**Background**

A supplier of feed axes to a large machine-tool builder needs an AC servo motor to drive screws, belts and gearboxes. Its contract comes up for talks every year, so it wants one motor for many axes, which a fitter can exchange without rewiring the machine. We build electric motors. Our lathes hold a diameter of 110 mm within 0.023 mm at best.

**Goals**

- 12 Nm continuous at standstill, 43 Nm peak, and at least 7.5 Nm continuous at 3,000 rpm. Top speed 5,000 rpm.
- Back voltage 111 V per 1,000 rpm between lines.
- Rotor inertia at most 45 kg cm².
- 650 N radial at the middle of the shaft end together with 125 N axial either way, for 15,000 hours at 3,000 rpm without regreasing.
- Whole turns counted for at least 5 years with the drive off.
- 6,000 motors a year.

**Constraints**

- Machine side: 140 mm square flange, four 11 mm holes on a 165 mm circle, pilot 110 j6 and 3.5 mm high. M10 screws are fitted from behind the flange.
- Shaft end: plain, 24 k6 x 50 mm, with an M8 centre thread.
- At most 350 mm behind the flange face, 115 mm above the shaft axis, and 16 kg.
- The drive has a DC link of 540 to 700 V and gives 50 A amplitude for 0.4 s. It excites a resolver with 7 V at 10 kHz, reads a winding thermistor and supplies 8 V for electronics. It does the stopping, so the motor has no brake.
- The power cable is 12 mm thick and the feedback cable 8 mm. Both arrive with their plugs fitted.
- IP65 when closed, no fan, air up to 40 °C, bolted to a machine flange.

**Design reasoning**

**What the drive and the shaft end ask for**

The back voltage fixes the torque per ampere. 111 V between lines is 90.6 V amplitude per phase at 105 rad/s, so 1.5 x 90.6 / 105 = 1.3 Nm per ampere of amplitude with cold magnets. I allow 1.1 hot, and 12 Nm then takes 11 A. The peak of 43 Nm at 50 A needs only 0.86 Nm/A, which leaves about a fifth of the hot figure for saturation.

At 3,000 rpm the line voltage peaks at 333 x 1.414 = 471 V, below the 540 V link. At 5,000 rpm it is 785 V, so top speed needs a weakened field.

The side load sits 25 mm ahead of the flange face. All depths below run rearward from that face.

**Rotor diameter against inertia**

Torque grows with diameter squared times length, inertia with diameter to the fourth. With an 88 mm stator bore and a 104 mm stack I estimate 39 kg cm². A rotor 10 % larger and shorter to match would reach about 47, over the limit.

Eight poles and 24 slots give one slot per pole and phase. Twelve coils of 24 turns each span three slots, a full pole pitch, and four in series make a phase. At an estimated 2.3 mWb per pole, 96 turns x 2.3 mWb x 419 rad/s = 92 V, close to the 90.6 V needed.

Straight magnets would cog at every slot. The rotor therefore has four packs, each turned a quarter of the 15° slot pitch from the next. This costs about 4 % of the voltage and avoids skewed slots. One sheet with four keyways serves all the packs.

The 32 NdFeB magnets are 4 mm thick, glued between nibs and bound with 0.3 mm of glass tape. At 5,000 rpm each 21 g magnet pulls 0.021 x 0.0411 x 524² = 237 N. Eight of them put 8 x 237 / 2π = 302 N into the tape, or 39 MPa over 26 x 0.3 mm, where cured glass banding bears several hundred. The running gap is 0.6 mm.

**Heat without a fan**

Each turn is two 0.85 mm wires, 1.13 mm² together. A phase holds about 36 m, or 0.79 ohm at 130 °C, so standstill torque costs 3 x 7.8² x 0.79 = 144 W. At 3,000 rpm the iron takes an estimated 70 W of that budget, which leaves 12 x √(74/144) = 8.6 Nm. Low-loss 0.35 mm sheet in the stator keeps the iron's share down. The rotor sees a nearly steady field, so 0.5 mm sheet will do there.

I reckon full load with the winding at 130 °C. Polyester slot liners would need the drive to trip at that same temperature, so the liners and wedges are a class F laminate of aramid and polyester. It costs more, and the drive's trip must be set to 145 °C, 15 K above full load and 10 K below the laminate's 155 °C.

The stator is shrunk into an aluminium housing with 0.1 mm of interference. Aluminium outgrows steel by 125 x 12e-6 = 0.0015 mm per kelvin, so the fit is gone after a rise of 67 K. Retaining compound and two 4 mm key pins back it up. Alone, each pin would take about 350 N at 43 Nm on a narrow line of contact, so the compound has to hold when hot. That isn't shown yet: before release a hot stator must take 43 Nm without slipping, or it gets more key pins. Two more pins behind the stack stop it from moving out.

**A frame that leaves room for the flange screws**

A die-cast barrel 200 mm long with 1° of draft would carry 3.5 mm of extra metal at one end. An extruded 6063 housing has no draft and needs only facing, boring and pin holes. Its corners step inward and leave 12 mm clear round each mounting hole's axis, enough for an M10 head and a socket.

Two A380 shields close the ends on spigots with O-rings. Four M6 tie rods run through channels in the extrusion. At 8 kN each their friction holds about 4 x 8,000 x 0.15 x 0.064 = 300 Nm, against 43.

**Shaft and bearings**

The bearing centres are 186.5 mm apart and the load overhangs by 45.5 mm. The front bearing carries 650 x 232 / 186.5 = 809 N, about 835 N with the rotor's weight. The rear one carries 159 N from the load.

A 6006 at the front is the fixed bearing. A 6206, 62 mm outside, would leave 0.5 mm to the M4 threads of its retainer. With 125 N axial and 100 N of preload, the 6006's equivalent load is 0.56 x 835 + 1.97 x 225 = 911 N. Its 13.2 kN rating then gives about 17,000 hours at 3,000 rpm.

The rear 6204 floats, pushed forward by a wave washer. Straight in aluminium its seat would open by 47 x 12e-6 x 70 = 0.04 mm when hot, so it runs in a pressed steel sleeve.

The working loads stress the C45 shaft most at the 23.4 mm grinding relief. There 16.3 Nm of bending gives 13 MPa and 43 Nm of torque 17 MPa, together 32 MPa. Even tripled for the notch that is 96 MPa, and C45 bears about 250 MPa in reversed bending, so the shaft is strong enough.

**The terminal box sits behind the housing**

A box on top of the housing would start 70 mm above the axis. The leads need 23 mm below the rim and the lid 28.5 mm above it, so it would stand about 120 mm high before any floor. I cast the box into the rear shield, over the resolver chamber. The lid's top is then 101 mm above the axis, and the box shares its length with the resolver.

The plugs must pass the cable entry, so the gland plate has a keyhole and the rubber seal is in two halves. A sintered steel clamp behind the seal grips both screens and takes a pull.

In the box, a PBT carrier holds three 40 A power tabs at 10 mm pitch and a temperature row at 7.62 mm. Different pockets and keyways stop a plug from entering the wrong row. Protective earth has its own M4 screw on bare metal.

**Resolver, turn counter and wiring**

A frameless size 21 resolver needs no bearings or coupling of its own. Its rotor is keyed and clamped by a nut. Its stator turns under three clamps until it is set to zero.

The board behind it counts turns. A 0.9 Ah lithium cell at 12 µA lasts 75,000 hours, or 8.6 years, before self-discharge.

Three phase leads and the thermistor pair pass through one bushed slot, 28 x 7.5 mm, with their tabs and plug on. A ten-core harness rises from the board through a grommet.

**Tools that 6,000 a year can carry**

Shields, cover, lid and gland plate are die-cast, with draft on their walls. The rear shield's die has a slide for the box. Its spigot, sleeve seat and resolver seat are turned in one setting, so they share an axis. Progressive dies cut 297 stator and 208 rotor sheets per motor. Every pilot is gauged after turning. Shaft seats are ground. The bearings, shaft seal, O-rings, magnets, resolver, pins, keys and screws are bought.

**Assembly against the magnets' pull**

1. The wound stator drops into the heated housing from the rear. The leads go through the bush and the rear shield closes the bore. These two stay together, also for a bearing change.
2. The front bearing is screwed down in its shield while a straight driver still reaches. The rotor is pressed into it, and its circlip goes in through the seal's bore.
3. The housing slides down the tie rods. A mandrel on the shaft's tail, running in the bearing sleeve, keeps the rotor off the stator.
4. Shaft seal, resolver, boards and cover follow. The lid closes once the cables are in.

**Check against the brief**

- 12 Nm at standstill, 43 Nm peak, 7.5 Nm at 3,000 rpm (8.6 calculated), 111 V per 1,000 rpm: to be tested.
- 5,000 rpm: the magnet binding holds. Field weakening is to be tested with the drive. If it loses control of the field, its link of at most 700 V sees 785 V. This is open until the buyer says whether the drive survives it; if not, the link needs a voltage clamp.
- Inertia: met by calculation, about 39 of the 45 kg cm² allowed.
- Shaft loads for 15,000 hours: met for bearing fatigue, about 17,000. Grease life is to be tested.
- Turn count for 5 years: 8.6 calculated; self-discharge in the heat is to be tested.
- Length 316.7 of 350 mm over the cover screws, height 101 of 115 mm, mass 14 of 16 kg: met.
- Flange 140 mm square, four 11 mm holes on 165 mm, shaft end 24 k6 x 50 mm with M8: met. Pilot: met by gauging. Our lathe needs +0.013/-0.010 where j6 allows -0.009, so a pilot could come out 0.001 mm too loose. Every pilot is gauged and those under 109.991 mm are scrapped. That leaves 109.991 to 110.013 mm, which is j6, and costs a gauging step and a few castings.
- Cables with plugs fitted: met by layout, as the power plug is 9 x 21 mm end on and the keyhole 33 x 13 mm. Resolver, thermistor and 8 V supply: to be tested with the drive.
- 6,000 a year: the tooling is chosen for it; the output is to be tested.
- IP65: to be tested. The cover gasket's squeeze between six screws and the force that closes the cable seal are estimates. The retainer's screw holes are blind, as through holes would open into the front recess and rely on thread locker to seal.
- Full load in 40 °C air: missed by the board's plugs and its bus driver, the rest to be tested. I expect about 90 °C in the resolver chamber on a machine flange, but about 110 °C on a mount that takes no heat. NBR would not last at 110 °C, so the gaskets, the cable seal and the harness grommet are FKM. The plugs and the bus driver are rated to 85 °C. Before release, the plugs and their sockets must change to a series rated to at least 105 °C that fits both boards and passes the lead bush and the harness slot, and the bus driver to a circuit rated as high. The model still has the old plugs, sockets and bus driver.

design.py (build123d, millimetres) builds the pieces and their assembly, and ends with product, the parts list, where each made piece names the folder of its shop programs. Its other words: bodies: what moves as one, the first standing still; joins: how the copies of a body hold; joints: a tree, each at 0 in the pose drawn; flexible: thin and springy; cables: drawn only; order: each copy with the way it comes from, and how far; show: about six seconds of the product at work; beside: lies by the product; in_place: wound, tied or threaded where it sits; carries: the load of its use; yearly: how many are made in a year; spec: the ratings, loads, sizes and flows of such a product; drives: what moves each axis; tools: tool points with their payload; tolerances: datums, sizes and fits that matter, by piece. Part 1 of 2:

FILE: design.py
"""Permanent-magnet AC servo motor, 140 mm flange, multiturn resolver, no brake: 12 Nm at standstill, 111 V per 1,000 rpm.

Pieces round the shaft are drawn in the motor's frame: Z runs from the flange face to the rear, Y is up.
Pieces in and on the terminal box are drawn in the box's frame: the origin is the middle of its rim, Y runs to the rear, Z is up."""

import functools
from math import copysign, cos, radians, sin, tan

from build123d import *


# Flange and shaft end, IEC 60072-1: holes on 165, pilot 110 j6, shaft 24 k6 x 50
flange, flange_t, flange_corner, flange_draft = 140, 13, 12, 1
mount_circle, mount_hole = 165, 11
pilot_d, pilot_h = 110, 3.5
end_d, end_length = 24.01, 50
end_band = [-0.008, 0.005]  # k6, from the size as drawn
pilot_band = [-0.01, 0.013]  # j6, 0.001 wider on the loose side for the lathe; every pilot is then gauged, and those under 109.991 are scrapped
end_thread, end_sink_d = 8, 12.2  # DIN 332 DS M8
end_thread_depth, end_drill_depth = 19, 25  # DIN 332 DS M8
undercut_w, undercut_depth, undercut_angle = 2.5, 0.3, 15  # the grinding relief at the shoulder
axis_height = flange / 2
lead_in = 0.5  # at every bore, spigot and seat
stock = 0.5  # on the machined faces of the castings

# Front shield
recess_d, recess_floor, recess_taper = 100, 7.5, 1
hub_d, hub_face, hub_blend = 60, 2, 2
ribs, rib_top, rib_w = 8, 3, 2.6
retainer_circle, retainer_angles = 67, (120, 240, 347)  # the third hole stands aside from a rib
seal_bore, seal_d = 30, 52
seal_w, rubber_fit = 7, 0.2  # DIN 3760; rubber that is pressed in is this much oversize
wall, pocket_floor, core_draft = 4, 5, 2
joint_ring_d, rim_wall, bolt_seat_d, tie_boss_d = 128.6, 2.6, 18, 10.4  # what stands between the pockets in the flange's back
back_ribs, back_rib_top, back_rib_w, corner_rib, tie_core_d = 6, 17, 3, 3, 4.6
front_bearing = dict(bore=30, outside=55, width=13, land=38.2, balls=11, ball_d=7.1)  # 6006-2RS, the fixed bearing
front_bearing_at, front_lip_d, boss_d, lug_d = 14, 48, 64, 9
front_bearing_end = front_bearing_at + front_bearing["width"]
nip = 0.25  # a clamped ring, up to 0.12 narrow, stands this far proud of its seat
retainer_d, retainer_bore, retainer_t = 80, 49, 4
retainer_thread_depth = 14  # blind, so that nothing leaks in from the front recess
circlip_t, circlip_groove_d, circlip_groove_w = 1.5, 28.6, 1.6  # DIN 471, 30 x 1.5

# Housing: a flat on each side, then a slope and two steps into each corner
flat_half, slope_foot, step_high, step_low, notch_foot = 25, 33, 62.5, 45.5, 54
stepped_end = 220
housing_end = 213  # the joint with the rear shield
housing_bore, extruded_bore, tie_channel = 125, 123, 7.2  # the tie rods' channels stay as extruded
tie_x, tie_y, tie_hole, tie_length, tie_pad_d, tie_seat = 56.5, 38.5, 6.6, 230, 11.4, 224.5
tie_in, tie_thread_depth, tie_drill_depth = 9, 10.5, 12  # the rods are set to one depth, and the nuts take up their length
tie_thread, tie_washer_d, tie_washer_t, tie_nut_h = 18, 11, 1.6, 5.2
spigot_d, spigot_bore, spigot_h = 124.9, 117, 6.5
ring_groove_d, ring_groove_w, ring_groove_at = 122.6, 2, 2.2  # for O-ring 122 x 1.5
ring_bore, ring_cord = 122, 1.5
dowel_d, dowel_length, dowel_at, dowel_depth, dowel_fit = 3, 8, (26, -63), 4, 0.02
dowel_hole, dowel_hole_depth, relief, relief_w = 3.1, 5.5, 0.3, 2
label_size, label_t, label_at = (80, 38), 0.2, 150

# Stator: 24 slots, 12 coils of 24 turns in star
stator_d, stator_bore, stator_sheet_t, stack, stack_at = 125.1, 88, 0.35, 104, 60
stack_play = 0.8  # before the stop pins; the stack is gauged under the welding clamp and built to length within one sheet
stator_lead_in = 0.8  # at the housing's rear mouth, for the stack's square edge
stack_end = stack_at + stack
slots, tooth_w, slot_mouth, tip_h, slot_from, slot_to = 24, 5.8, 2.4, 0.8, 45.5, 55.8
slot_pitch = 360 / slots
seams, seam_r = 4, 1.2  # weld grooves in the stator's back
pin_d, pin_length, pin_tip, notch_play = 4, 8, 60.8, 0.1  # pins in the housing's underside lock the stack
key_pins_at, stop_pin_angle = (stack_at + 20, stack_end - 20), 10
liner_t, liner_play, cuff = 0.25, 0.02, 3
wedge_t, wedge_lap, wedge_bend = 0.5, 3.4, 0.3  # a U whose legs lap the liner's
coils, coil_span = 12, 3
outer_head = dict(inside=56.2, outside=60.2, start=4, end=18)
inner_head = dict(inside=49.5, outside=58, start=20, end=28)
wrap_t, wrap_lap = 0.3, 2  # tape outside the outer heads, against the housing, and inside them, against the other phases
thermistor_d, thermistor_length, sheath_t, sheath_lap = 3, 10, 0.4, 6

# Rotor: eight poles, four packs with a ring of magnets each, staggered against cogging, running gap 0.6
poles, magnet_rings, magnet_t, magnet_arc, glue, tape_t, air_gap = 8, 4, 4, 38, 0.05, 0.3, 0.6
rotor_d = stator_bore - 2 * air_gap
core_d = rotor_d - 2 * (tape_t + magnet_t + glue)
core_bore, window_d, window_circle, rotor_sheet_t = 34, 12.5, 53, 0.5
core_bore_band = [0, 0.07]  # the widest punched bore still grips the shaft
pack_length, magnet_length = stack / magnet_rings, 25.6  # a pack is built to length within 0.25, a magnet ground within 0.1
staggers = [(k - (magnet_rings - 1) / 2) * slot_pitch / magnet_rings for k in range(magnet_rings)]
nib_w, nib_h = 4.6, 1  # between the magnets, which have 0.1 of play to each side
rotor_key = dict(w=5, length=100, at=stack_at + stack / 2, in_shaft=3, in_hub=2.3)  # DIN 6885 A
resolver_key = dict(w=3, length=12, at=232, in_shaft=1.8, in_hub=1.4)  # DIN 6885 A
key_fit, key_play = 0.02, 0.05  # tight in the shaft, free in the hub
disc_d, disc_bore, disc_t, seat_spare = 84, 34.04, 3, 5  # the rear disc is pressed up to the packs, wherever they end
journal_d, shoulder_d, collar_d, collar_w, core_seat_d, neck_d = 30.01, 36, 40, 5, 34.1, 26
rear_journal_d, resolver_seat_d, tail_thread, tail_pitch, tail_end = 20.01, 16.98, 16, 1.5, 256
journal_band = [-0.008, 0.001]  # k5 on both journals, from the sizes as drawn
tail_relief_d, tail_relief_w, tail_centre_d, end_drill_d = 13.8, 3, 5, 6.8

# Rear shield with the resolver chamber
rear_bearing = dict(bore=20, outside=47, width=14, land=28.6, balls=8, ball_d=7.9)  # 6204-2RS, the floating bearing
rear_bearing_at, wave_h, waves = 200, 2.5, 4
rear_bearing_end = rear_bearing_at + rear_bearing["width"]
sleeve_d, sleeve_fit, sleeve_play, sleeve_lip_d, sleeve_at, sleeve_end = 55, 0.1, 0.05, 38, 199, 219  # pressing closes the bore by 0.03; heat takes 0.04 of the fit
web_at, shield_end = 215.5, 307
body_d, body_draft, chamber_d, chamber_draft = 98.4, 0.7, 89.5, 1
ear_circle, ears, ear_d, ear_root, ear_thread_depth, small_thread_depth = 104, 6, 7.2, 6, 8, 8
ear_boss, ear_core_d = 6.5, 2.9  # the top screw's boss stands this far into the terminal box
resolver_d, resolver_flange_d, resolver_flange_t, resolver_at, resolver_end = 52.4, 56, 2, 222, 246  # size 21
resolver_rotor_d, resolver_gap, resolver_bore, spacer_d, spacer_bore = 32, 0.3, 17, 25, 17.1
spanner_circle, spanner_angle, spanner_hole = 42, 60, 3  # for the pin spanner that turns the resolver's stator to zero
clamp_circle, clamp_lug_d, clamp_length, clamp_w, clamp_t = 67, 7, 14, 10, 3
clamp_angles, post_angles = (90, 210, 330), (30, 150, 270)
lug_face = resolver_end - nip
bush_at, bush_y, bush_slot, bush_wall, bush_flange = 220.5, 52.5, (28, 7.5), 0.85, 0.5  # it passes the stator's leads with their tabs and plug on
gasket_t, gasket_sheet = 1.2, 1.5  # squeezed and free
cover_t, cover_wall, cover_lip, cover_pad_d, gate_pad, body_end = 4.5, 2, 2.5, 6.4, (49, 14), 314

# Feedback board and cell
board_t, post_h, feedback_board_d, notch_w, notch_from, key_hole = 1.6, 20, 80, 6, 19, 4
feedback_board_at = lug_face + post_h
cell_d, cell_length, cell_y, clip_t, clip_w = 14.5, 25, -20.5, 1.2, 9  # half AA
signal_pitch, socket_depth, socket_h, plug_h = 1.25, 4.25, 4.05, 7.3  # JST GH
feedback_sockets = {"Harness": (10, -10, 24), "Resolver": (6, 14, 19), "Cell": (2, -27, 2)}  # poles, x, y

# Terminal box
box_w, box_rim, box_draft, box_corner = 58.2, 72.5, 0.6, 3
box_length, box_mid = shield_end - stepped_end, (stepped_end + shield_end) / 2
opening_w, opening_length, opening_chamfer, lip_w, lip_h, pocket_draft = 45, 76, 8, 1.7, 1.5, 1.5
lid_screw_x, lid_screw_y = 23, 39.5
lid_thread_depth = 7
board_left, board_play = -14, 0.5
carrier_x, carrier_y, carrier_w, carrier_length, carrier_h, vee_w, vee_depth = -4.2, -6.5, 18, 46, 13, 6, 3.5
carrier_screw_y, carrier_seat, carrier_wall = 19, 9.5, 1.2
carrier_cores = [([(0.4, 0)], (4, 29), 8), ([(x, y) for x in (-6, 6) for y in (-19.5, 19.5)], (3, 4), 11.5)]  # places, size, depth
# The two rows differ in pitch and pocket, and each has a keyway at one end: a plug enters only its own row, and one way round
power_row = dict(x=-5.3, poles=3, pitch=10, pocket=(4.6, 8.8), floor=-1, keyed_end=1, tab_w=6.3)  # U, V, W on tabs DIN 46244 6.3 x 0.8
signal_row = dict(x=5.6, poles=4, pitch=7.62, pocket=(3.6, 6.2), floor=3.5, keyed_end=-1, tab_w=2.8)  # T1, T2 on tabs DIN 46244 2.8 x 0.8; two pockets are for a brake
keyway_size, carrier_floor, skirt_h, skirt_play = 1.8, 2, 16, 0.4
tab_t, tab_h, tab_play = 0.8, 11.5, 0.3
foot_w, foot_h, leg_w, leg_h = 5.2, 1.4, 1.2, 3  # a signal tab's foot is shut in between board and carrier
power_tab_length, stop_w, barrel_d, barrel_length, lance_w, lance_length, lance_out = 26, 8, 3.6, 8.5, 2, 4.5, 0.7
tab_eye, tab_eye_at = 1.65, 7.4  # the power plug's detent
phase_lead_d = 2.4  # 1.5 mm2
box_post_d, ledge_ys = 6.4, (-27, 10)
board_screws = [(carrier_x, carrier_y - carrier_screw_y), (carrier_x, carrier_y + carrier_screw_y), (carrier_x, 32.5)]
feedback_socket_at, feedback_socket_size = (10, 25), (9, 20.5, 4)
box_sockets = {"Harness": (10, 10, 26), "Thermistor": (2, 13, -13)}  # poles, x, y
harness_slot, harness_slot_from, harness_slot_depth, harness_slot_draft = (7, 18), 20, 12, 3
harness_d, grommet_at, grommet_t, grommet_grip = 3, 29, 6, 0.1
box_foot, pocket_foot, ledge_size, post_rib = 30, 38, (7, 3), (3, 9)
web_pocket, web_pocket_y, web_core_at, web_core_d, web_core_depth = (52, 22), 55, (21.8, 49.4), 7.2, 8  # coring before the box
rim_pocket_h, rim_pocket_wall, corner_core_y, corner_core_d, corner_core_depth = 10, 2, 62.8, 4.6, 15
end_pocket, end_pocket_y, end_pocket_depth, lid_core_d = (5.5, 15), 53, 7, 2.4  # coring behind the box
earth_at, earth_face, earth_seat_d, screen_pad, lug_t = (-18.3, 12), -5, 7.8, (-10.5, 22), 0.8
earth_seats = [earth_at, (earth_at[0], -23)]  # for the board's screen lead, and for the power cable's protective earth alone

# Lid, gland plate and cable seal
lid_w, lid_h, lid_foot, lid_wall, lid_draft, lid_edge, lid_chamfer, lid_play = 57, 28.5, 10, 2.5, 2, 3, 13.4, 0.3
lid_sink_d, lid_sink, lid_corner, lid_back_corner = 6.5, 4.5, 4, 6
lid_gasket_w, lid_pad_d, spot_d, spot_depth = 3.1, 5.4, 6, 0.3
collar_front, collar_w_lid, collar_h, collar_corner = -51, 55, 26.5, 5
gland_t, gland_z, gland_screw_x = 4.5, 13.5, 23.5
gland_cables = ((-8, 12), (10, 8))  # x and diameter of the power and the feedback cable
gland_window_d, gland_window_h = 17, 13  # a keyhole round both cables, which passes their plugs
entry_size, entry_window, entry_draft, gland_thread_depth = (39.8, 19.8), (35, 15), 3.5, 7
seal_in_lid, seal_in_plate, seal_squeeze, seal_grip = 3.5, 2.5, 0.8, 0.6
seal_rim, seal_web, seal_draft = 2.5, 4, 10  # the cable seal is thinner inside its rim
grip_size, grip_t, grip_nip, grip_screw_x, grip_seat, grip_notch_w = (38, 17), 6, 0.4, 2, 4.5, 6.5  # the cable clamp behind the seal
captive_thread, captive_neck_d, captive_relief, lid_screw_lengths, parked = 5.5, 2, 6, {"Long": 30, "Short": 16}, 3
lid_lies_at = (100, 268, 0)

clear = {3: 3.4, 4: 4.5}
LOW, HIGH = (Align.CENTER, Align.CENTER, Align.MIN), (Align.CENTER, Align.CENTER, Align.MAX)
MOTOR = Location(Plane((0, 0, axis_height), x_dir=(-1, 0, 0), z_dir=(0, 1, 0)))
RIM = Plane((0, box_rim, box_mid), x_dir=(-1, 0, 0), z_dir=(0, 1, 0))
BOX = MOTOR * Location(RIM)


def slope(degrees):
    return tan(radians(degrees))


def polar(r, degrees):
    return (r * cos(radians(degrees)), r * sin(radians(degrees)))


def corners(x, y):
    return [(x, y), (-x, y), (-x, -y), (x, -y)]


def outline(points, plane=Plane.XY):
    """A face through the points (u, v) or (u, v, corner radius)."""
    with BuildSketch(plane) as face:
        Polygon(*[p[:2] for p in points], align=None)
        for radius in {p[2] for p in points if len(p) > 2}:
            spots = [Vector(p[:2]) for p in points if p[2:] == (radius,)]
            fillet([v for v in face.vertices() if any((Vector(v) - s).length < 1e-6 for s in spots)], radius)
    return face.sketch


def half(points):
    """The half section (r, z) of a round piece."""
    return outline(points, Plane.XZ)


def ring(bore, outside, start, end, edge=0.0):
    """The half section of a ring, with its edges broken."""
    a, b = bore / 2, outside / 2
    if not edge:
        return half([(a, start), (b, start), (b, end), (a, end)])
    return half([(a + edge, start), (b - edge, start), (b, start + edge), (b, end - edge), (b - edge, end), (a + edge, end), (a, end - edge), (a, start + edge)])


def stepped_points():
    quarter = [(flange / 2, flat_half, 1), (step_high, slope_foot, 2), (step_high, step_low, 3), (notch_foot, step_low, 2)]
    quarter += [(y, x, r) for x, y, r in reversed(quarter)]
    return [p for turn in (lambda x, y: (x, y), lambda x, y: (-y, x), lambda x, y: (-x, -y), lambda x, y: (y, -x)) for p in [(*turn(x, y), r) for x, y, r in quarter]]


def opening_points(grown=0.0):
    """The terminal box's opening, grown all round."""
    x, y, c = opening_w / 2 + grown, opening_length / 2 + grown, opening_chamfer + grown * (1 - slope(22.5))
    return [(*p, 3 + grown) for p in [(x, y - c), (x - c, y), (c - x, y), (-x, y - c), (-x, c - y), (c - x, -y), (x - c, -y), (x, c - y)]]


def spigot_points(face, way):
    """The turned spigot with its O-ring groove, from the joint face to its tip."""
    r, root = spigot_d / 2, ring_groove_d / 2
    steps = [(r, 0), (r, ring_groove_at), (root, ring_groove_at), (root, ring_groove_at + ring_groove_w), (r, ring_groove_at + ring_groove_w), (r, spigot_h - lead_in), (r - lead_in, spigot_h)]
    return [(x, face + way * z) for x, z in steps]


mount_holes = [polar(mount_circle / 2, 45 + 90 * k) for k in range(4)]
tie_holes = corners(tie_x, tie_y)
retainer_holes = [polar(retainer_circle / 2, a) for a in retainer_angles]
ear_angles = [90 + 360 / ears * k for k in range(ears)]  # the first lies in the terminal box's end wall
ear_holes = [polar(ear_circle / 2, a) for a in ear_angles]
lid_holes = corners(lid_screw_x, lid_screw_y)
post_holes = [polar(clamp_circle / 2, a) for a in post_angles]
clamp_holes = [polar(clamp_circle / 2, a) for a in clamp_angles]


def pole_spots(row):
    """The poles of a row, in the carrier's frame."""
    return [(row["x"], (k - (row["poles"] - 1) / 2) * row["pitch"]) for k in range(row["poles"])]


power_spots, signal_spots = ([(carrier_x + x, carrier_y + y) for x, y in pole_spots(row)] for row in (power_row, signal_row))
thermistor_spots = signal_spots[:2]
skirt_size = (power_row["pocket"][0] + 2 * carrier_wall, (power_row["poles"] - 1) * power_row["pitch"] + power_row["pocket"][1] + 2 * carrier_wall)

# ---------------------------------------------------------------- frame

boss_face = front_bearing_end - nip
front_bore_points = [(seal_d / 2 + lead_in, hub_face), (seal_d / 2, hub_face + lead_in), (seal_d / 2, hub_face + seal_w), (front_lip_d / 2, hub_face + seal_w), (front_lip_d / 2, front_bearing_at),
                     (front_bearing["outside"] / 2, front_bearing_at), (front_bearing["outside"] / 2, boss_face - lead_in), (front_bearing["outside"] / 2 + lead_in, boss_face)]
pilot_points = [(pilot_d / 2 - lead_in, -pilot_h), (pilot_d / 2, lead_in - pilot_h), (pilot_d / 2, 0)]


@functools.cache
def back_pockets():
    """The coring of the flange from behind, between joint ring, rim, bolt seats and bosses."""
    back, seat = flange_t + stock, mount_holes[0][0] - bolt_seat_d / 2
    with BuildPart() as coring:
        with BuildSketch(Plane.XY.offset(back)) as pockets:
            Rectangle(flange - 2 * rim_wall, flange - 2 * rim_wall)
            with Locations(Rot(0, 0, 45)):
                Circle(joint_ring_d / 2, mode=Mode.SUBTRACT)
            with PolarLocations(0, 4):
                Polygon((0, corner_rib), (corner_rib, 0), (seat + corner_rib, seat), (flange, seat), (seat, flange), (seat, seat + corner_rib), align=None, mode=Mode.SUBTRACT)
            with Locations(*[Pos(x, y) * Rot(0, 0, 180 * (x > 0)) for x, y in tie_holes]):
                Circle(tie_boss_d / 2, mode=Mode.SUBTRACT)
            with Locations(dowel_at):
                Rectangle(2 * dowel_d + 0.4, bolt_seat_d, mode=Mode.SUBTRACT)
            fillet(pockets.vertices(), 1)
        for face in pockets.sketch.faces():
            with BuildPart() as pocket:
                extrude(face, amount=back - pocket_floor, dir=(0, 0, -1))
                draft(pocket.faces() - pocket.faces().filter_by(Plane.XY), Plane.XY.offset(back), -core_draft)
                fillet(pocket.edges().group_by(Axis.Z)[0], 0.6)
        with Locations(*[(x, y, back) for x, y in tie_holes]):
            Cone(tie_core_d / 2 - 0.5, tie_core_d / 2, tie_thread_depth, align=HIGH)
    return coring.part


@functools.cache
def front_shield_casting():
    back, floor_back, nose, tip = flange_t + stock, recess_floor + wall, -pilot_h - stock, flange_t + spigot_h + stock
    seal_r, seat_r, lip_r = seal_d / 2 - stock, front_bearing["outside"] / 2 - stock, front_lip_d / 2 - stock
    with BuildPart() as casting:
        with BuildSketch(Plane.XY.offset(back)):
            RectangleRounded(flange, flange, flange_corner)
        extrude(amount=-back - stock, taper=flange_draft)
        with Locations((0, 0, -stock)):
            Cylinder(spigot_bore / 2 + 1, back + stock, align=LOW, mode=Mode.SUBTRACT)
        # pilot, recess, hub, bearing boss and spigot
        revolve(half([(seal_r, hub_face - stock), (hub_d / 2, hub_face - stock), (hub_d / 2 + 0.4, recess_floor, hub_blend), (recess_d / 2 - recess_taper, recess_floor, 1), (recess_d / 2, nose),
                      (pilot_d / 2 + stock, nose), (pilot_d / 2 + stock + 0.2, -stock, 0.8), (joint_ring_d / 2, -stock), (joint_ring_d / 2, back), (spigot_d / 2 + stock + 0.3, back, 0.8), (spigot_d / 2 + stock, tip),
                      (spigot_bore / 2 + 0.4, tip), (spigot_bore / 2 - 0.4, wall, 1.5), (recess_d / 2 + wall, wall, 1.5), (recess_d / 2 + wall - recess_taper, floor_back, 2),
                      (boss_d / 2 + 0.6, floor_back, 2), (boss_d / 2, boss_face + stock), (seat_r + 0.2, boss_face + stock), (seat_r - 0.3, front_bearing_at + stock, 0.8),
                      (lip_r, front_bearing_at + stock), (lip_r - 0.3, hub_face + seal_w - stock), (seal_r - 0.3, hub_face + seal_w - stock, 0.8)]), Axis.Z)
        foot = rib_w / 2 + (recess_floor - rib_top) * slope(5)
        rib = [(-rib_w / 2, rib_top, 0.8), (rib_w / 2, rib_top, 0.8), (foot, recess_floor + 0.1, 1), (foot + 2, recess_floor + 0.1), (foot + 2, recess_floor + 1), (-foot - 2, recess_floor + 1), (-foot - 2, recess_floor + 0.1), (-foot, recess_floor + 0.1, 1)]
        for k in range(ribs):
            extrude(outline(rib, Plane.YZ.rotated((0, 0, 360 / ribs * k)).offset(hub_d / 2 - 1)), amount=(recess_d - hub_d) / 2 + 2, dir=(*polar(1, 360 / ribs * k), 0))
        for k in range(back_ribs):
            way = 360 / back_ribs * (k + 0.5)
            for start, end, root in ((boss_d / 2 - 1, recess_d / 2 + 1, floor_back - 1), (recess_d / 2 + 1, spigot_bore / 2 + 1.5, wall - 1)):
                width = back_rib_w / 2 + (back_rib_top - root) * slope(2)
                extrude(outline([(-width, root), (width, root), (back_rib_w / 2, back_rib_top, 1), (-back_rib_w / 2, back_rib_top, 1)], Plane.YZ.rotated((0, 0, way)).offset(start)), amount=end - start, dir=(*polar(1, way), 0))
        with Locations(*[(x, y, floor_back - 1) for x, y in retainer_holes]):
            Cone(lug_d / 2 + 0.5, lug_d / 2, boss_face + stock - floor_back + 1, align=LOW)
        with Locations(*[(x, y, -stock) for x, y in mount_holes]):
            Cone(mount_hole / 2 - 0.3, mount_hole / 2 - 0.9, back + stock, align=LOW, mode=Mode.SUBTRACT)
        add(back_pockets(), mode=Mode.SUBTRACT)
    return casting.part


def make_front_shield():
    far = flange
    with BuildPart() as shield:
        add(front_shield_casting())
        # turned: flange face, pilot, hub, seal bore and bearing seat; then the joint face and spigot
        revolve(half([(0, -10), (far, -10), (far, 0), *reversed(pilot_points), (hub_d / 2 + 1, -pilot_h), (hub_d / 2 + 1, hub_face), *front_bore_points, (spigot_bore / 2 - 5, boss_face),
                      (spigot_bore / 2 - 5, flange_t + spigot_h), *reversed(spigot_points(flange_t, 1)), (far, flange_t), (far, 40), (0, 40)]), Axis.Z, mode=Mode.SUBTRACT)
        with Locations(*[(x, y, flange_t) for x, y in mount_holes]):
            Cylinder(mount_hole / 2, flange_t, align=HIGH, mode=Mode.SUBTRACT)
        with Locations(*[(x, y, boss_face) for x, y in retainer_holes]):
            Cylinder(2, retainer_thread_depth, align=HIGH, mode=Mode.SUBTRACT)
        with Locations(*[(x, y, flange_t) for x, y in tie_holes]):
            Cylinder(3, tie_thread_depth, align=HIGH, mode=Mode.SUBTRACT)
            Cylinder(2.5, tie_drill_depth, align=HIGH, mode=Mode.SUBTRACT)
        with Locations((*dowel_at, flange_t)):
            Cylinder((dowel_d - dowel_fit) / 2, dowel_depth, align=HIGH, mode=Mode.SUBTRACT)
    return shield.part


spare_holes = corners(tie_y, tie_x)  # they keep the extrusion symmetric
front_seat_end = flange_t + spigot_h + 1.5
front_seat_points = [(housing_bore / 2 + lead_in, flange_t), (housing_bore / 2, flange_t + 3 * lead_in), (housing_bore / 2, front_seat_end)]
stator_seat_points = [(housing_bore / 2 + stator_lead_in, housing_end), (housing_bore / 2, housing_end - 3 * lead_in), (housing_bore / 2, stack_at + relief_w), (housing_bore / 2 + relief, stack_at + relief_w / 2), (housing_bore / 2 + relief, stack_at)]


stator_pins = [(270, z) for z in key_pins_at] + [(270 + side * stop_pin_angle, stack_end + stack_play + pin_d / 2) for side in (1, -1)]  # angle, depth
pin_places = [Rot(0, 0, a) * Pos(pin_tip, 0, z) * Rot(0, 90, 0) for a, z in stator_pins]


def housing_section():
    with BuildSketch(Plane.XY.offset(flange_t)) as section:
        add(outline(stepped_points()))
        Circle(extruded_bore / 2, mode=Mode.SUBTRACT)
        with Locations(*tie_holes, *spare_holes):
            Circle(tie_channel / 2, mode=Mode.SUBTRACT)
    return section.sketch


def make_housing():
    with BuildPart() as housing:
        extrude(housing_section(), amount=housing_end - flange_t)
        # the front spigot's seat, and the stator's seat down to its shoulder; each has a lead-in for its O-ring
        revolve(half([(0, flange_t), *front_seat_points, (0, front_seat_end)]), Axis.Z, mode=Mode.SUBTRACT)
        revolve(half([(0, housing_end), *stator_seat_points, (0, stack_at)]), Axis.Z, mode=Mode.SUBTRACT)
        with Locations((*dowel_at, flange_t), (*dowel_at, housing_end - dowel_hole_depth)):
            Cylinder(dowel_hole / 2, dowel_hole_depth, align=LOW, mode=Mode.SUBTRACT)
        with Locations(*pin_places):
            Cylinder((pin_d - dowel_fit) / 2, 2 * pin_length, align=LOW, mode=Mode.SUBTRACT)
    return housing.part


rear_bore_points = [(sleeve_d / 2 + lead_in, sleeve_at), (sleeve_d / 2, sleeve_at + lead_in), (sleeve_d / 2, sleeve_end), (resolver_d / 2 + 0.02, sleeve_end), (resolver_d / 2 + 0.02, resolver_end - resolver_flange_t)]
resolver_recess_r = resolver_flange_d / 2 + 0.2
box_holes = [(*p, 0, 3, lid_thread_depth) for p in lid_holes] + [(*p, -board_t, 3, small_thread_depth) for p in board_screws] + [(*p, earth_face, 4, 9) for p in earth_seats]  # x, y, face, thread, depth


def body_r(z):
    return body_d / 2 - (z - stepped_end) * slope(body_draft)


def chamber_room():
    end = shield_end + stock
    with BuildPart() as room:
        revolve(half([(0, stepped_end), (chamber_d / 2 - (end - stepped_end) * slope(chamber_draft), stepped_end, 2), (chamber_d / 2, end), (0, end)]), Axis.Z)
    return room.part


@functools.cache
def box_pocket():
    """The room in the terminal box, round its posts and ledges, with the harness slot in its floor."""
    deep = box_rim - pocket_foot
    with BuildPart() as pocket:
        extrude(outline(opening_points(lip_h * slope(pocket_draft)), RIM.offset(lip_h)), amount=-deep, taper=pocket_draft)
        with Locations((0, 0, stepped_end)):
            Cone(body_d / 2, body_r(shield_end), box_length, align=LOW, mode=Mode.SUBTRACT)
        with BuildSketch(RIM.offset(-board_t)):
            with Locations(*board_screws):
                Circle(box_post_d / 2)
            with Locations((carrier_x, opening_length / 2)):
                Rectangle(*post_rib)
            with Locations(*[(opening_w / 2, y) for y in ledge_ys]):
                RectangleRounded(*ledge_size, 1)
        extrude(amount=-deep, taper=-pocket_draft, mode=Mode.SUBTRACT)
        with BuildSketch(RIM.offset(earth_face + stock)):
            with Locations(*earth_seats):
                Circle(earth_seat_d / 2 - 0.2)
                Rectangle(earth_seat_d, 4.4, align=(Align.MAX, Align.CENTER))
        extrude(amount=-deep, taper=-pocket_draft, mode=Mode.SUBTRACT)
        with BuildSketch(RIM.offset((ear_circle + ear_d) / 2 - box_rim)):
            with Locations((0, opening_length / 2)):
                RectangleRounded(ear_d, 2 * ear_boss, 1.5)
        extrude(amount=-deep, taper=-pocket_draft, mode=Mode.SUBTRACT)
        with BuildSketch(RIM.offset(-harness_slot_from)):
            with Locations(box_sockets["Harness"][1:]):
                RectangleRounded(*harness_slot, 3)
        extrude(amount=-harness_slot_depth, taper=harness_slot_draft)
        with Locations(*[RIM * Pos(x, y, stock) for x, y in lid_holes]):
            Cone(lid_core_d / 2 - 0.25, lid_core_d / 2, lid_thread_depth - 0.5, align=HIGH)
    return pocket.part


@functools.cache
def front_coring():
    """Pockets in the rear shield's front that thin the metal before the terminal box."""
    with BuildPart() as coring:
        with BuildSketch(Plane.XY.offset(web_at - 1)) as pocket:
            Circle(spigot_bore / 2 - 0.3)
            with Locations((0, web_pocket_y)):
                Rectangle(*web_pocket, mode=Mode.INTERSECT)
            fillet(pocket.vertices(), 1.5)
        extrude(amount=bush_at - web_at + 1, taper=3)
        with Locations(*[(x, y, bush_at) for x, y in corners(*web_core_at)[:2]]):
            Cone(web_core_d / 2, web_core_d / 2 - 0.5, web_core_depth, align=LOW)
        with BuildSketch(Plane.XY.offset(housing_end - stock)) as pocket:
            with Locations((0, flange / 2 - rim_pocket_wall)):
                Rectangle(2 * lid_screw_x + 1, rim_pocket_h, align=(Align.CENTER, Align.MAX))
            Circle(joint_ring_d / 2 + 0.2, mode=Mode.SUBTRACT)
            fillet(pocket.vertices(), 1)
        extrude(amount=bush_at - housing_end + 1, taper=2.5)
        with Locations(*[(x, corner_core_y, housing_end - stock) for x in (lid_screw_x, -lid_screw_x)]):
            Cone(corner_core_d / 2, corner_core_d / 2 - 0.4, corner_core_depth, align=LOW)
    return coring.part


@functools.cache
def rear_shield_casting():
    face, end, tip = housing_end - stock, shield_end + stock, housing_end - spigot_h - stock
    length, lug_top = end - stepped_end, lug_face + stock
    seat_r, bore_r = sleeve_d / 2 - stock, resolver_d / 2 - stock
    with BuildPart() as casting:
        extrude(outline(stepped_points(), Plane.XY.offset(stepped_end)), amount=face - stepped_end, taper=flange_draft)
        with BuildSketch(Plane.XY.offset(stepped_end)):
            Circle(body_d / 2)
            for a in ear_angles[1:]:
                with Locations(polar((ear_circle - ear_root) / 2, a)):
                    SlotCenterToCenter(ear_root, ear_d + 2 * length * slope(body_draft), rotation=a)
        extrude(amount=length, taper=body_draft)
        with BuildSketch(Plane.XY.offset(stepped_end)):
            with Locations((0, box_foot)):
                Rectangle(box_w, box_rim + stock - box_foot, align=(Align.CENTER, Align.MIN))
        with BuildSketch(Plane.XY.offset(end)):
            with Locations((0, box_foot)):
                Rectangle(box_w - 2 * length * slope(box_draft), box_rim + stock - box_foot, align=(Align.CENTER, Align.MIN))
        loft()
        with Locations(*[(x, y, stepped_end) for x, y in tie_holes]):
            Cone(tie_pad_d / 2 + 0.15, tie_pad_d / 2, tie_seat - stepped_end, align=LOW)
        extrude(outline(opening_points(lip_w + stock), RIM), amount=lip_h, taper=3)
        add(chamber_room(), mode=Mode.SUBTRACT)
        revolve(half([(0, face), (spigot_bore / 2 + 1, face), (spigot_bore / 2 + 1, web_at + 1), (boss_d / 2 - 2, web_at + 1), (boss_d / 2 - 2, stepped_end), (0, stepped_end)]), Axis.Z, mode=Mode.SUBTRACT)
        # spigot, web, bearing boss and resolver boss
        revolve(half([(seat_r + 0.2, sleeve_at - stock), (boss_d / 2, sleeve_at - stock), (boss_d / 2 + 0.6, web_at, 2), (spigot_bore / 2, web_at, 0.8), (spigot_bore / 2 + 0.5, tip), (spigot_d / 2 + stock, tip),
                      (spigot_d / 2 + stock + 0.3, face, 0.8), (joint_ring_d / 2, face), (joint_ring_d / 2, stepped_end - 1), (boss_d / 2 + 2, stepped_end - 1), (boss_d / 2 + 2, stepped_end), (boss_d / 2 - 0.2, stepped_end, 1.5), (boss_d / 2 - 1, lug_top),
                      (bore_r + 0.2, lug_top), (bore_r - 0.4, sleeve_end - stock), (seat_r - 0.4, sleeve_end - stock, 0.8)]), Axis.Z)
        with Locations(*[(*polar(clamp_circle / 2, a), stepped_end - 1) for a in clamp_angles + post_angles]):
            Cone(clamp_lug_d / 2 + 0.7, clamp_lug_d / 2, lug_top - stepped_end + 1, align=LOW)
        add(box_pocket(), mode=Mode.SUBTRACT)
        add(front_coring(), mode=Mode.SUBTRACT)
        with BuildSketch(Plane.XY.offset(end)):
            with Locations((lid_screw_x, end_pocket_y), (-lid_screw_x, end_pocket_y)):
                RectangleRounded(*end_pocket, 2)
        extrude(amount=-end_pocket_depth, taper=3, mode=Mode.SUBTRACT)
        with Locations((*ear_holes[0], end)):
            Cone(ear_core_d / 2 - 0.3, ear_core_d / 2, ear_thread_depth, align=HIGH, mode=Mode.SUBTRACT)
        with Locations(*[(x, y, tie_seat) for x, y in tie_holes]):
            Cone(tie_hole / 2 - 0.7, tie_hole / 2 - 0.2, tie_seat - face, align=HIGH, mode=Mode.SUBTRACT)
    return casting.part


def make_rear_shield():
    far = flange
    with BuildPart() as shield:
        add(rear_shield_casting())
        # turned in one setting: joint face, spigot, sleeve seat and resolver seat; then the lugs and the cover face
        revolve(half([(0, 190), (far, 190), (far, housing_end), *spigot_points(housing_end, -1), (spigot_bore / 2 - 5, housing_end - spigot_h), (spigot_bore / 2 - 5, sleeve_at), *rear_bore_points,
                      (resolver_recess_r, resolver_end - resolver_flange_t), (resolver_recess_r, lug_face), (chamber_d / 2 - 5, lug_face), (chamber_d / 2 - 5, shield_end), (far, shield_end), (far, 320), (0, 320)]), Axis.Z, mode=Mode.SUBTRACT)
        # milled: the gasket face round the lip, and the earth seats
        with BuildSketch(RIM):
            Rectangle(box_w + 4, box_length + 4)
            add(outline(opening_points(lip_w)), mode=Mode.SUBTRACT)
        extrude(amount=lip_h + 1, mode=Mode.SUBTRACT)
        with Locations(*[RIM * Pos(*p, earth_face) for p in earth_seats]):
            Cylinder(earth_seat_d / 2, 1, align=LOW, mode=Mode.SUBTRACT)
        for x, y, z, thread, depth in box_holes:
            with Locations(RIM * Pos(x, y, z)):
                Cylinder(thread / 2, depth, align=HIGH, mode=Mode.SUBTRACT)
        with Locations(*[(x, y, tie_seat) for x, y in tie_holes]):
            Cylinder(tie_hole / 2, tie_seat - housing_end, align=HIGH, mode=Mode.SUBTRACT)
        with BuildSketch(Plane.XY.offset(bush_at)):
            with Locations((0, bush_y)):
                SlotOverall(*bush_slot)
        extrude(amount=bush_end - bush_at + 1, mode=Mode.SUBTRACT)
        with Locations((*dowel_at, housing_end)):
            Cylinder((dowel_d - dowel_fit) / 2, dowel_depth, align=LOW, mode=Mode.SUBTRACT)
        with Locations(*[(*polar(clamp_circle / 2, a), lug_face) for a in clamp_angles + post_angles]):
            Cylinder(1.5, small_thread_depth, align=HIGH, mode=Mode.SUBTRACT)
        with Locations(*[(x, y, shield_end) for x, y in ear_holes]):
            Cylinder(2, ear_thread_depth, align=HIGH, mode=Mode.SUBTRACT)
    return shield.part


bush_end = box_mid - opening_length / 2 + 1
cover_r = body_r(shield_end)
cover_top = body_end - shield_end


def make_rear_cover():
    """Its origin is on the shield's end face. The pads at the ears land on the shield and set the gasket's squeeze."""
    lip_r = chamber_d / 2 - 0.5
    with BuildPart() as cover:
        with BuildSketch(Plane.XY.offset(gasket_t)):
            Circle(cover_r)
            for a in ear_angles:
                with Locations(polar((ear_circle - ear_root) / 2, a)):
                    SlotCenterToCenter(ear_root, ear_d + 0.6, rotation=a)
            Rectangle(*gate_pad, align=(Align.MAX, Align.CENTER))
        extrude(amount=cover_t, taper=3)
        with Locations((0, 0, gasket_t)):
            Cylinder(lip_r - 1, cover_t, align=LOW, mode=Mode.SUBTRACT)
        revolve(half([(0, cover_top), (lip_r - 1.5, cover_top, 1), (lip_r, gasket_t + cover_t), (lip_r + 1, gasket_t + cover_t), (lip_r + 1, gasket_t), (lip_r, gasket_t, 0.5), (lip_r - 0.3, -cover_lip, 0.5), (lip_r - cover_wall, -cover_lip, 0.5), (lip_r - cover_wall - 0.5, cover_top - cover_wall, 1.5), (0, cover_top - cover_wall)]), Axis.Z)
        with Locations(*ear_holes):
            Cone(cover_pad_d / 2, cover_pad_d / 2 + 0.1, gasket_t, align=LOW)
            Cone(clear[4] / 2, clear[4] / 2 + 0.2, gasket_t + cover_t, align=LOW, mode=Mode.SUBTRACT)
    return cover.part


def make_cover_gasket():
    with BuildPart() as gasket:
        revolve(ring(chamber_d, 2 * cover_r, 0, gasket_sheet), Axis.Z)
    return gasket.part


def make_bearing_retainer():
    with BuildPart() as retainer:
        with BuildSketch():
            Circle(retainer_d / 2)
            Circle(retainer_bore / 2, mode=Mode.SUBTRACT)
            with Locations(*retainer_holes):
                Circle(clear[4] / 2, mode=Mode.SUBTRACT)
        extrude(amount=retainer_t)
    return retainer.part


sleeve_floor = rear_bearing_end + wave_h
sleeve_bore = rear_bearing["outside"] + sleeve_play


def make_bearing_sleeve():
    r = (sleeve_d + sleeve_fit) / 2
    with BuildPart() as sleeve:
        revolve(half([(sleeve_bore / 2 + lead_in, sleeve_at), (r, sleeve_at), (r, sleeve_end - lead_in), (r - lead_in, sleeve_end), (sleeve_lip_d / 2, sleeve_end), (sleeve_lip_d / 2, sleeve_floor), (sleeve_bore / 2, sleeve_floor), (sleeve_bore / 2, sleeve_at + lead_in)]), Axis.Z)
    return sleeve.part


def make_rating_plate():
    with BuildPart() as plate:
        with BuildSketch():
            RectangleRounded(*label_size, 2)
        extrude(amount=label_t)
    return plate.part


# ---------------------------------------------------------------- stator

def slot_half(r, inset=0.0):
    """Half the slot's width at r from the axis, less a lining."""
    return r * slope(slot_pitch / 2) - (tooth_w / 2 + inset) / cos(radians(slot_pitch / 2))


slot_centre = (slot_to + tooth_w / 2) / (1 + sin(radians(slot_pitch / 2)))  # of its round bottom
slot_r = slot_to - slot_centre
mouth_points = [(stator_bore / 2 - 1, slot_mouth / 2), (stator_bore / 2 + tip_h, slot_mouth / 2), (slot_from, slot_half(slot_from))]


def slot_face(start, inset=0.0):
    """A round-bottomed slot between parallel teeth, moved in by inset; start lists the points of one side at its open end."""
    x, y = polar(slot_r - inset, 90 + slot_pitch / 2)
    side = [*start, (slot_centre + x, y)]
    other = [(x, -y) for x, y in side]
    with BuildSketch() as face:
        with BuildLine():
            Polyline(*reversed(side), *other)
            ThreePointArc(other[-1], (slot_to - inset, 0), side[-1])
        make_face()
    return face.sketch


def lining(start, inset):
    return slot_face([(start, slot_half(start, inset))], inset)


def make_stator_lamination():
    with BuildPart() as lamination:
        with BuildSketch():
            Circle(stator_d / 2)
            Circle(stator_bore / 2, mode=Mode.SUBTRACT)
            slot = slot_face(mouth_points)
            with PolarLocations(0, slots, slot_pitch / 2):
                add(slot, mode=Mode.SUBTRACT)
            with PolarLocations(stator_d / 2, seams, 45):
                Circle(seam_r, mode=Mode.SUBTRACT)
            with Locations((0, 2 * notch_play - pin_tip)):
                RectangleRounded(pin_d + notch_play, pin_d, 0.3, align=(Align.CENTER, Align.MAX), mode=Mode.SUBTRACT)
        extrude(amount=stator_sheet_t)
    return lamination.part


liner_from = slot_from + 0.1
wedge_from, wedge_to = slot_from + liner_play, liner_from + wedge_lap
coil_from = wedge_from + wedge_t + liner_play
coil_inset = liner_t + 2 * liner_play


def make_slot_liner():
    with BuildPart() as liner:
        with BuildSketch():
            add(lining(liner_from, liner_play))
            add(lining(liner_from, liner_play + liner_t), mode=Mode.SUBTRACT)
        extrude(amount=stack + 2 * cuff)
    return liner.part


def wedge_face():
    outer = [(wedge_from, slot_half(wedge_from, coil_inset), wedge_bend + wedge_t), (wedge_to, slot_half(wedge_to, coil_inset))]
    inner = [(wedge_to, slot_half(wedge_to, coil_inset + wedge_t)), (wedge_from + wedge_t, slot_half(wedge_from + wedge_t, coil_inset + wedge_t), wedge_bend)]
    return outline(outer + inner + [(p[0], -p[1], *p[2:]) for p in reversed(outer + inner)])


def make_slot_wedge():
    with BuildPart() as wedge:
        extrude(wedge_face(), amount=stack + 2 * cuff, dir=(0, 0, 1))
    return wedge.part


def coil(head):
    """Two sides in slots three apart, and a head at each end of the stack; one solid, without wires or lacing"""
    span, over = coil_span * slot_pitch, 4.4
    in_wedge, corner, past_wedge = coil_inset + wedge_t + liner_play, coil_from + wedge_bend, wedge_to + wedge_bend
    flank = [(coil_from, slot_half(coil_from, in_wedge + wedge_bend)), (corner, slot_half(corner, in_wedge)), (wedge_to, slot_half(wedge_to, in_wedge)), (past_wedge, slot_half(past_wedge, coil_inset))]
    with BuildPart() as winding:
        with BuildSketch(Plane.XY.offset(1 - head["end"])):
            face = slot_face(flank, coil_inset)
            with Locations(Rot(0, 0, 0), Rot(0, 0, span)):
                add(face)
        extrude(amount=stack + 2 * head["end"] - 2)
        for start, end in ((-head["end"], -head["start"]), (stack + head["start"], stack + head["end"])):
            revolve(half([(head["inside"], start, 1.5), (head["outside"], start, 1.5), (head["outside"], end, 1.5), (head["inside"], end, 1.5)]).rotate(Axis.Z, -over), Axis.Z, span + 2 * over)
            if head["inside"] > slot_to - coil_inset:
                with Locations(*[Rot(0, 0, a) * Pos(slot_centre, 0, (start + end) / 2) for a in (0, span)]):
                    Box(head["outside"] - slot_centre - 2, 2 * slot_half(coil_from), end - start - 4, align=(Align.MIN, Align.CENTER, Align.CENTER))
    return winding.part


def make_outer_coil():
    return coil(outer_head)


def make_inner_coil():
    return coil(inner_head)


def make_head_wrap():
    with BuildPart() as wrap:
        revolve(ring(2 * outer_head["outside"], 2 * (outer_head["outside"] + wrap_t), outer_head["start"] - wrap_lap, outer_head["end"] + wrap_lap), Axis.Z)
    return wrap.part


def make_phase_tape():
    """Inside an outer head, between its coil's two sides, where the sides of the other phases cross under it."""
    side = 4
    with BuildPart() as tape:
        revolve(ring(2 * (outer_head["inside"] - wrap_t), 2 * outer_head["inside"], outer_head["start"] - wrap_lap, outer_head["end"] + wrap_lap - 0.2).rotate(Axis.Z, side), Axis.Z, coil_span * slot_pitch - 2 * side)
    return tape.part


def make_thermistor():
    with BuildPart() as bead:
        with BuildSketch(Plane.XZ):
            RectangleRounded(thermistor_d + 1, thermistor_d, 1)
        extrude(amount=thermistor_length / 2, both=True)
    return bead.part


def make_thermistor_sheath():
    """Shut at one end; the other laps the leads' own double insulation."""
    with BuildPart() as sheath:
        with BuildSketch(Plane.XZ.offset(thermistor_length / 2 + sheath_t)):
            RectangleRounded(thermistor_d + 1 + 2 * sheath_t, thermistor_d + 2 * sheath_t, 1 + sheath_t)
        extrude(amount=-thermistor_length - sheath_t - sheath_lap)
        with BuildSketch(Plane.XZ.offset(thermistor_length / 2)):
            RectangleRounded(thermistor_d + 1, thermistor_d, 1)
        extrude(amount=-thermistor_length - sheath_lap, mode=Mode.SUBTRACT)
    return sheath.part


# ---------------------------------------------------------------- rotor

collar_end = stack_at - disc_t
core_seat_end = stack_end + disc_t + seat_spare
shaft_keys = [(rotor_key, core_seat_d), (resolver_key, resolver_seat_d)]
tail_from = resolver_end - 0.5


def shaft_steps():
    """Diameter, from, to of each step."""
    ends = [(end_d, 0), (journal_d, front_bearing_end), (shoulder_d, collar_end - collar_w), (collar_d, collar_end), (core_seat_d, core_seat_end), (neck_d, rear_bearing_at),
            (rear_journal_d, rear_bearing_end - 0.5), (resolver_seat_d, tail_from - tail_relief_w), (tail_thread, tail_end)]
    return [(d, start, end) for (d, end), start in zip(ends, [-end_length] + [z for _, z in ends])]


def shaft_points():
    """The outline from the output end to the tail; each step has its lead-in on the side that a part comes from."""
    points = []
    for d, start, end in shaft_steps():
        r = d / 2
        points += [(r - lead_in, start), (r, start + lead_in)] if start < collar_end else [(r, start)]
        points += [(r, end - lead_in), (r - lead_in, end)] if start >= collar_end else [(r, end)]
    return points


undercut_foot = (end_d / 2 - undercut_depth, undercut_depth / slope(undercut_angle) - undercut_w)


def make_shaft():
    with BuildPart() as shaft:
        revolve(half([(0, -end_length), *shaft_points(), (0, tail_end)]), Axis.Z)
        revolve(ring(circlip_groove_d, collar_d, front_bearing_at - circlip_groove_w, front_bearing_at), Axis.Z, mode=Mode.SUBTRACT)
        revolve(half([(end_d / 2 + 1, -undercut_w), (end_d / 2, -undercut_w), undercut_foot, (undercut_foot[0], 0, 0.4), (end_d / 2 + 1, 0)]), Axis.Z, mode=Mode.SUBTRACT)
        revolve(ring(tail_relief_d, collar_d, tail_from - tail_relief_w, tail_from), Axis.Z, mode=Mode.SUBTRACT)
        core = end_drill_d / 2
        revolve(half([(r, z - end_length) for r, z in [(0, 0), (end_sink_d / 2, 0), (end_thread / 2, (end_sink_d - end_thread) / 2 / slope(30)), (end_thread / 2, end_thread_depth), (core, end_thread_depth), (core, end_drill_depth), (0, end_drill_depth + core * slope(31))]]), Axis.Z, mode=Mode.SUBTRACT)
        with Locations((0, 0, tail_end)):
            Cone(0, tail_centre_d / 2, tail_centre_d / 2 / slope(30), align=HIGH, mode=Mode.SUBTRACT)
        for key, seat_d in shaft_keys:
            with BuildSketch(Plane.YZ.offset(seat_d / 2 - key["in_shaft"])):
                with Locations((0, key["at"])):
                    SlotOverall(key["length"], key["w"] - key_fit, rotation=90)
            extrude(amount=key["w"], mode=Mode.SUBTRACT)
    return shaft.part


def make_key(key, seat_d):
    """As it lies in the shaft."""
    with BuildPart() as part:
        with BuildSketch(Plane.YZ.offset(seat_d / 2 - key["in_shaft"])):
            with Locations((0, key["at"])):
                SlotOverall(key["length"], key["w"], rotation=90)
        extrude(amount=key["w"])
    return part.part


def hub_keyway(key, bore):
    with BuildSketch() as keyway:
        RectangleRounded(bore / 2 + key["in_hub"], key["w"] + key_play, 0.25, align=(Align.MIN, Align.CENTER))
    return keyway.sketch


keyway_angles = [360 / magnet_rings * k - stagger for k, stagger in enumerate(staggers)]


def make_rotor_lamination():
    """Nibs place the magnets. Each pack sits on the key by another of the four keyways, which staggers its ring."""
    keyway = hub_keyway(rotor_key, core_bore)
    with BuildPart() as lamination:
        with BuildSketch():
            Circle(core_d / 2)
            with PolarLocations(core_d / 2, poles):
                RectangleRounded(2 * nib_h, nib_w, 0.3)
            Circle(core_bore / 2, mode=Mode.SUBTRACT)
            with Locations(*[Rot(0, 0, a) for a in keyway_angles]):
                add(keyway, mode=Mode.SUBTRACT)
            with PolarLocations(window_circle / 2, poles, 180 / poles):
                Circle(window_d / 2, mode=Mode.SUBTRACT)
        extrude(amount=rotor_sheet_t)
    return lamination.part


def make_end_disc():
    """Non-magnetic; it closes the stack. The spots that balancing drills into it differ on each rotor and are left off"""
    with BuildPart() as disc:
        revolve(half([(disc_bore / 2 + lead_in, 0), (disc_d / 2, 0), (disc_d / 2, disc_t), (disc_bore / 2, disc_t), (disc_bore / 2, lead_in)]), Axis.Z)
    return disc.part


def make_magnet():
    with BuildPart() as magnet:
        revolve(ring(core_d + 2 * glue, rotor_d - 2 * tape_t, -magnet_length / 2, magnet_length / 2).rotate(Axis.Z, -magnet_arc / 2), Axis.Z, magnet_arc)
    return magnet.part


def make_rotor_tape():
    with BuildPart() as tape:
        revolve(ring(rotor_d - 2 * tape_t, rotor_d, 0, stack), Axis.Z)
    return tape.part


def make_resolver_spacer():
    with BuildPart() as spacer:
        revolve(ring(spacer_bore, spacer_d, 0, resolver_at - rear_bearing_end, 0.3), Axis.Z)
    return spacer.part


def make_resolver_clamp():
    with BuildPart() as clamp:
        with BuildSketch():
            with Locations(((clamp_w - clamp_length) / 2, 0)):
                SlotOverall(clamp_length, clamp_w)
            Circle(clear[3] / 2, mode=Mode.SUBTRACT)
        extrude(amount=clamp_t)
    return clamp.part


# ---------------------------------------------------------------- boards and terminals

def feedback_board_face():
    with BuildSketch() as face:
        Circle(feedback_board_d / 2)
        with Locations((notch_from, 0)):
            SlotOverall(feedback_board_d, notch_w, align=(Align.MIN, Align.CENTER), mode=Mode.SUBTRACT)
    return face.sketch


def make_feedback_board():
    with BuildPart() as board:
        extrude(feedback_board_face(), amount=board_t)
        with Locations(*post_holes):
            Hole(1.6)
        with Locations(*clamp_holes):
            Hole(key_hole / 2)  # for the key that tightens the resolver's clamps
    return board.part

def terminal_board_face():
    with BuildSketch() as face:
        add(outline(opening_points(-board_play)))
        with Locations((board_left, 0)):
            Rectangle(opening_w, opening_length, align=(Align.MAX, Align.CENTER), mode=Mode.SUBTRACT)
        with Locations((carrier_x + power_row["x"] + skirt_size[0] / 2 + skirt_play, carrier_y)):
            RectangleRounded(carrier_w, skirt_size[1] + 2 * skirt_play, 1, align=(Align.MAX, Align.CENTER), mode=Mode.SUBTRACT)
    return face.sketch


leg_hole, pad_hole = 1.7, 2
leg_spots = [(x, y + side * (foot_w - leg_w) / 2) for x, y in thermistor_spots for side in (-1, 1)]


def make_terminal_board():
    """It carries low voltages only; the phases pass beside it, inside the carrier's skirt."""
    with BuildPart() as board:
        extrude(terminal_board_face(), amount=board_t)
        with Locations(*board_screws):
            Hole(1.6)
        with Locations(*leg_spots):
            Hole(leg_hole / 2)
        with Locations(screen_pad):
            Hole(pad_hole / 2)
    return board.part


def carrier_pockets():
    """The room for the plugs' noses, with each row's keyway at the outer corner of one end pocket."""
    with BuildPart() as pockets:
        for row in (power_row, signal_row):
            (w, length), spots, end = row["pocket"], pole_spots(row), row["keyed_end"]
            x, y = spots[::end][-1]
            with BuildSketch(Plane.XY.offset(carrier_h)) as mouths:
                with Locations(*spots):
                    Rectangle(w, length)
                with Locations((x + copysign(w - keyway_size, x) / 2, y + end * length / 2)):
                    Rectangle(keyway_size, 2 * keyway_size)
                fillet(mouths.vertices(), 0.5)
            extrude(amount=row["floor"] - carrier_h, taper=0.5)
    return pockets.part


def carrier_coring():
    """From below: a chamber for each power tab's crimp and each signal tab's foot, their slits, and cores that keep the walls even."""
    with BuildPart() as coring:
        with BuildSketch(Plane.XY.offset(-skirt_h)):
            with Locations(*pole_spots(power_row)):
                RectangleRounded(*power_row["pocket"], 0.5)
        extrude(amount=skirt_h + power_row["floor"] - carrier_floor, taper=0.5)
        with BuildSketch():
            with Locations(*pole_spots(signal_row)):
                Rectangle(tab_t + tab_play, foot_w + tab_play)
        extrude(amount=signal_row["floor"] - carrier_floor)
        for row in (power_row, signal_row):
            with BuildSketch(Plane.XY.offset(row["floor"])):
                with Locations(*pole_spots(row)):
                    Rectangle(tab_t + tab_play, row["tab_w"] + tab_play)
            extrude(amount=-carrier_floor)
        for spots, size, depth in carrier_cores:
            with BuildSketch():
                with Locations(*spots):
                    Rectangle(*size)
            extrude(amount=depth, taper=1)
        with GridLocations(0, 2 * carrier_screw_y, 1, 2):
            Cone(clear[3] / 2 + 0.15, clear[3] / 2, carrier_seat, align=LOW)
    return coring.part


def make_terminal_carrier():
    """A row of touch-safe pockets for the power plug and one for the temperature plug, with the fixing screws down the vee between them."""
    with BuildPart() as carrier:
        with BuildSketch():
            RectangleRounded(carrier_w, carrier_length, 1)
        extrude(amount=carrier_h, taper=1)
        with BuildSketch():
            with Locations((power_row["x"], 0)):
                RectangleRounded(*skirt_size, 1.5)
        extrude(amount=-skirt_h, taper=0.5)
        extrude(outline([(-vee_w / 2, carrier_h), (0, carrier_h - vee_depth, 0.6), (vee_w / 2, carrier_h)], Plane.XZ), amount=carrier_length, both=True, mode=Mode.SUBTRACT)
        add(carrier_pockets(), mode=Mode.SUBTRACT)
        add(carrier_coring(), mode=Mode.SUBTRACT)
        with Locations((0, carrier_screw_y, carrier_seat), (0, -carrier_screw_y, carrier_seat)):
            Cone(3, 3.1, carrier_h - carrier_seat, align=LOW, mode=Mode.SUBTRACT)
    return carrier.part


def make_harness_grommet():
    """Threaded on the lead before its plugs, it wedges into the slot that the plug goes through."""
    inset = (grommet_at - grommet_t - harness_slot_from) * slope(harness_slot_draft) - grommet_grip
    with BuildPart() as grommet:
        with BuildSketch(Plane.XY.offset(grommet_t)):
            RectangleRounded(harness_slot[0] - 2 * inset, harness_slot[1] - 2 * inset, 3 - inset)
        extrude(amount=-grommet_t, taper=harness_slot_draft)
        Cone(harness_d / 2 + 0.1, harness_d / 2 + 0.2, grommet_t, align=LOW, mode=Mode.SUBTRACT)
    return grommet.part


def tab_points():
    blade, leg = signal_row["tab_w"] / 2, foot_w / 2 - leg_w
    side = [(leg, 0), (leg, 0.5 - leg_h), (leg + 0.2, -leg_h), (foot_w / 2 - 0.2, -leg_h), (foot_w / 2, 0.5 - leg_h), (foot_w / 2, foot_h), (blade, foot_h), (blade, tab_h - 0.7), (blade - 0.5, tab_h)]
    return side + [(-x, y) for x, y in reversed(side)]


def make_contact_tab():
    with BuildPart() as tab:
        extrude(outline(tab_points()), amount=tab_t)
    return tab.part


# ---------------------------------------------------------------- lid

lid_seats = [(x, y, lid_h - lid_sink if y < 0 else lid_foot) for x, y in lid_holes]


def lid_casting():
    """Its origin is on the box's rim. The pads at the screws land on the rim and set the gasket's squeeze."""
    x, y = lid_w / 2 - lid_play, box_length / 2 - lid_play
    side = [(x, -y, lid_corner), (x, y - lid_chamfer, lid_back_corner), (x - lid_chamfer, y, lid_back_corner)]
    with BuildPart() as lid:
        extrude(outline(side + [(-a, b, r) for a, b, r in reversed(side)], Plane.XY.offset(gasket_t)), amount=lid_h - gasket_t, taper=lid_draft)
        fillet(lid.edges().group_by(Axis.Z)[-1], lid_edge)
        with BuildSketch(Plane.XY.offset(gasket_t)):
            RectangleRounded(lid_w, box_length, box_corner)
        extrude(amount=lid_foot + spot_depth - gasket_t, taper=lid_draft)
        extrude(outline(collar_points(), Plane.XZ.offset(-collar_front)), amount=-collar_front - y + 1.5, dir=(0, 1, 0))
        add(lid_room(), mode=Mode.SUBTRACT)
        add(lid_entry(), mode=Mode.SUBTRACT)
        with Locations(*lid_holes):
            Cone(lid_pad_d / 2, lid_pad_d / 2 + 0.1, gasket_t, align=LOW)
        with Locations(*[(a, b, seat + spot_depth) for a, b, seat in lid_seats if b < 0]):
            Cone(spot_d / 2 + 0.05, lid_sink_d / 2, lid_sink, align=LOW, mode=Mode.SUBTRACT)
            Cone(1.2, 1.6, 10, align=HIGH, mode=Mode.SUBTRACT)
        add(lid_leads(), mode=Mode.SUBTRACT)
    return lid.part


def lid_leads():
    with BuildPart() as leads:
        with Locations(*lid_holes):
            Cone(1.4, 1.1, captive_relief + 1.5, align=LOW)
    return leads.part


def make_lid():
    with BuildPart() as lid:
        add(lid_casting())
        with Locations(*lid_holes):
            Cylinder(1.5, lid_foot, align=LOW, mode=Mode.SUBTRACT)  # M3, which keeps the screw in the lid
            Cylinder(clear[3] / 2, captive_relief, align=LOW, mode=Mode.SUBTRACT)  # longer than the screw's thread, which so leaves the box before it enters the lid
        with Locations(*lid_seats):
            Cylinder(spot_d / 2, 2 * spot_depth, align=LOW, mode=Mode.SUBTRACT)  # bare seats for the washers that earth the lid
        with Locations(*[(x, y, lid_foot) for x, y in lid_holes if y < 0]):
            Cylinder(clear[3] / 2, lid_h, align=LOW, mode=Mode.SUBTRACT)
        with Locations(*[Pos(way * gland_screw_x, collar_front, gland_z) * Rot(90, 0, 0) for way in (1, -1)]):
            Cylinder(1.5, gland_thread_depth, align=HIGH, mode=Mode.SUBTRACT)
    return lid.part


def collar_points():
    top = collar_w_lid / 2 - (collar_h - gasket_t) * slope(lid_draft / 2)
    return [(-collar_w_lid / 2, gasket_t), (collar_w_lid / 2, gasket_t), (top, collar_h, collar_corner), (-top, collar_h, collar_corner)]


def lid_room():
    with BuildPart() as room:
        extrude(outline(opening_points(lip_w + lid_play), Plane.XY.offset(gasket_t)), amount=lid_h - lid_wall - gasket_t, taper=lid_draft)
        fillet(room.edges().group_by(Axis.Z)[-1], 1.5)
    return room.part


def lid_entry():
    """The pocket for the cable seal and the cable clamp, and behind its shoulder a window that passes the plugs."""
    face = Plane((0, collar_front, gland_z), x_dir=(1, 0, 0), z_dir=(0, -1, 0))
    with BuildPart() as entry:
        with BuildSketch(face):
            SlotOverall(*entry_size)
        extrude(amount=-seal_in_lid - grip_t, taper=entry_draft)
        with BuildSketch(face.offset(-seal_in_lid - grip_t)):
            SlotOverall(*entry_window)
        extrude(amount=-6, taper=entry_draft)
    return entry.part


def make_lid_gasket():
    with BuildPart() as gasket:
        extrude(outline(opening_points(lip_w + lid_play + lid_gasket_w)), amount=gasket_sheet)
        extrude(outline(opening_points(lip_w + lid_play)), amount=gasket_sheet, mode=Mode.SUBTRACT)
        with Locations(*lid_holes):
            Hole(lid_pad_d / 2 + lid_play)
    return gasket.part


def gland_openings():
    """The seal's recess, the keyhole before it and the screw holes."""
    (left, _), (right, _) = gland_cables
    with BuildPart() as openings:
        with BuildSketch():
            SlotOverall(*entry_size)
        extrude(amount=seal_in_plate, taper=entry_draft)
        fillet(openings.edges().group_by(Axis.Z)[-1], 0.5)
        with BuildSketch(Plane.XY.offset(gland_t)) as keyhole:
            with Locations((left, 0)):
                Circle(gland_window_d / 2)
            with Locations(((left + right) / 2, 0)):
                SlotCenterToCenter(right - left, gland_window_h)
            fillet(keyhole.vertices().filter_by_position(Axis.X, left, 0, (False, False)), 1)
        extrude(amount=seal_in_plate - gland_t, taper=-entry_draft)
        with Locations((gland_screw_x, 0), (-gland_screw_x, 0)):
            Cone(clear[3] / 2 + 0.25, clear[3] / 2, gland_t, align=LOW)
    return openings.part


def make_gland_plate():
    """Its origin is between the screws, on the face that meets the lid."""
    with BuildPart() as plate:
        extrude(outline([(p[0], p[1] - gland_z, *(p[2:] or (1,))) for p in collar_points()]), amount=gland_t, taper=2)
        add(gland_openings(), mode=Mode.SUBTRACT)
    return plate.part
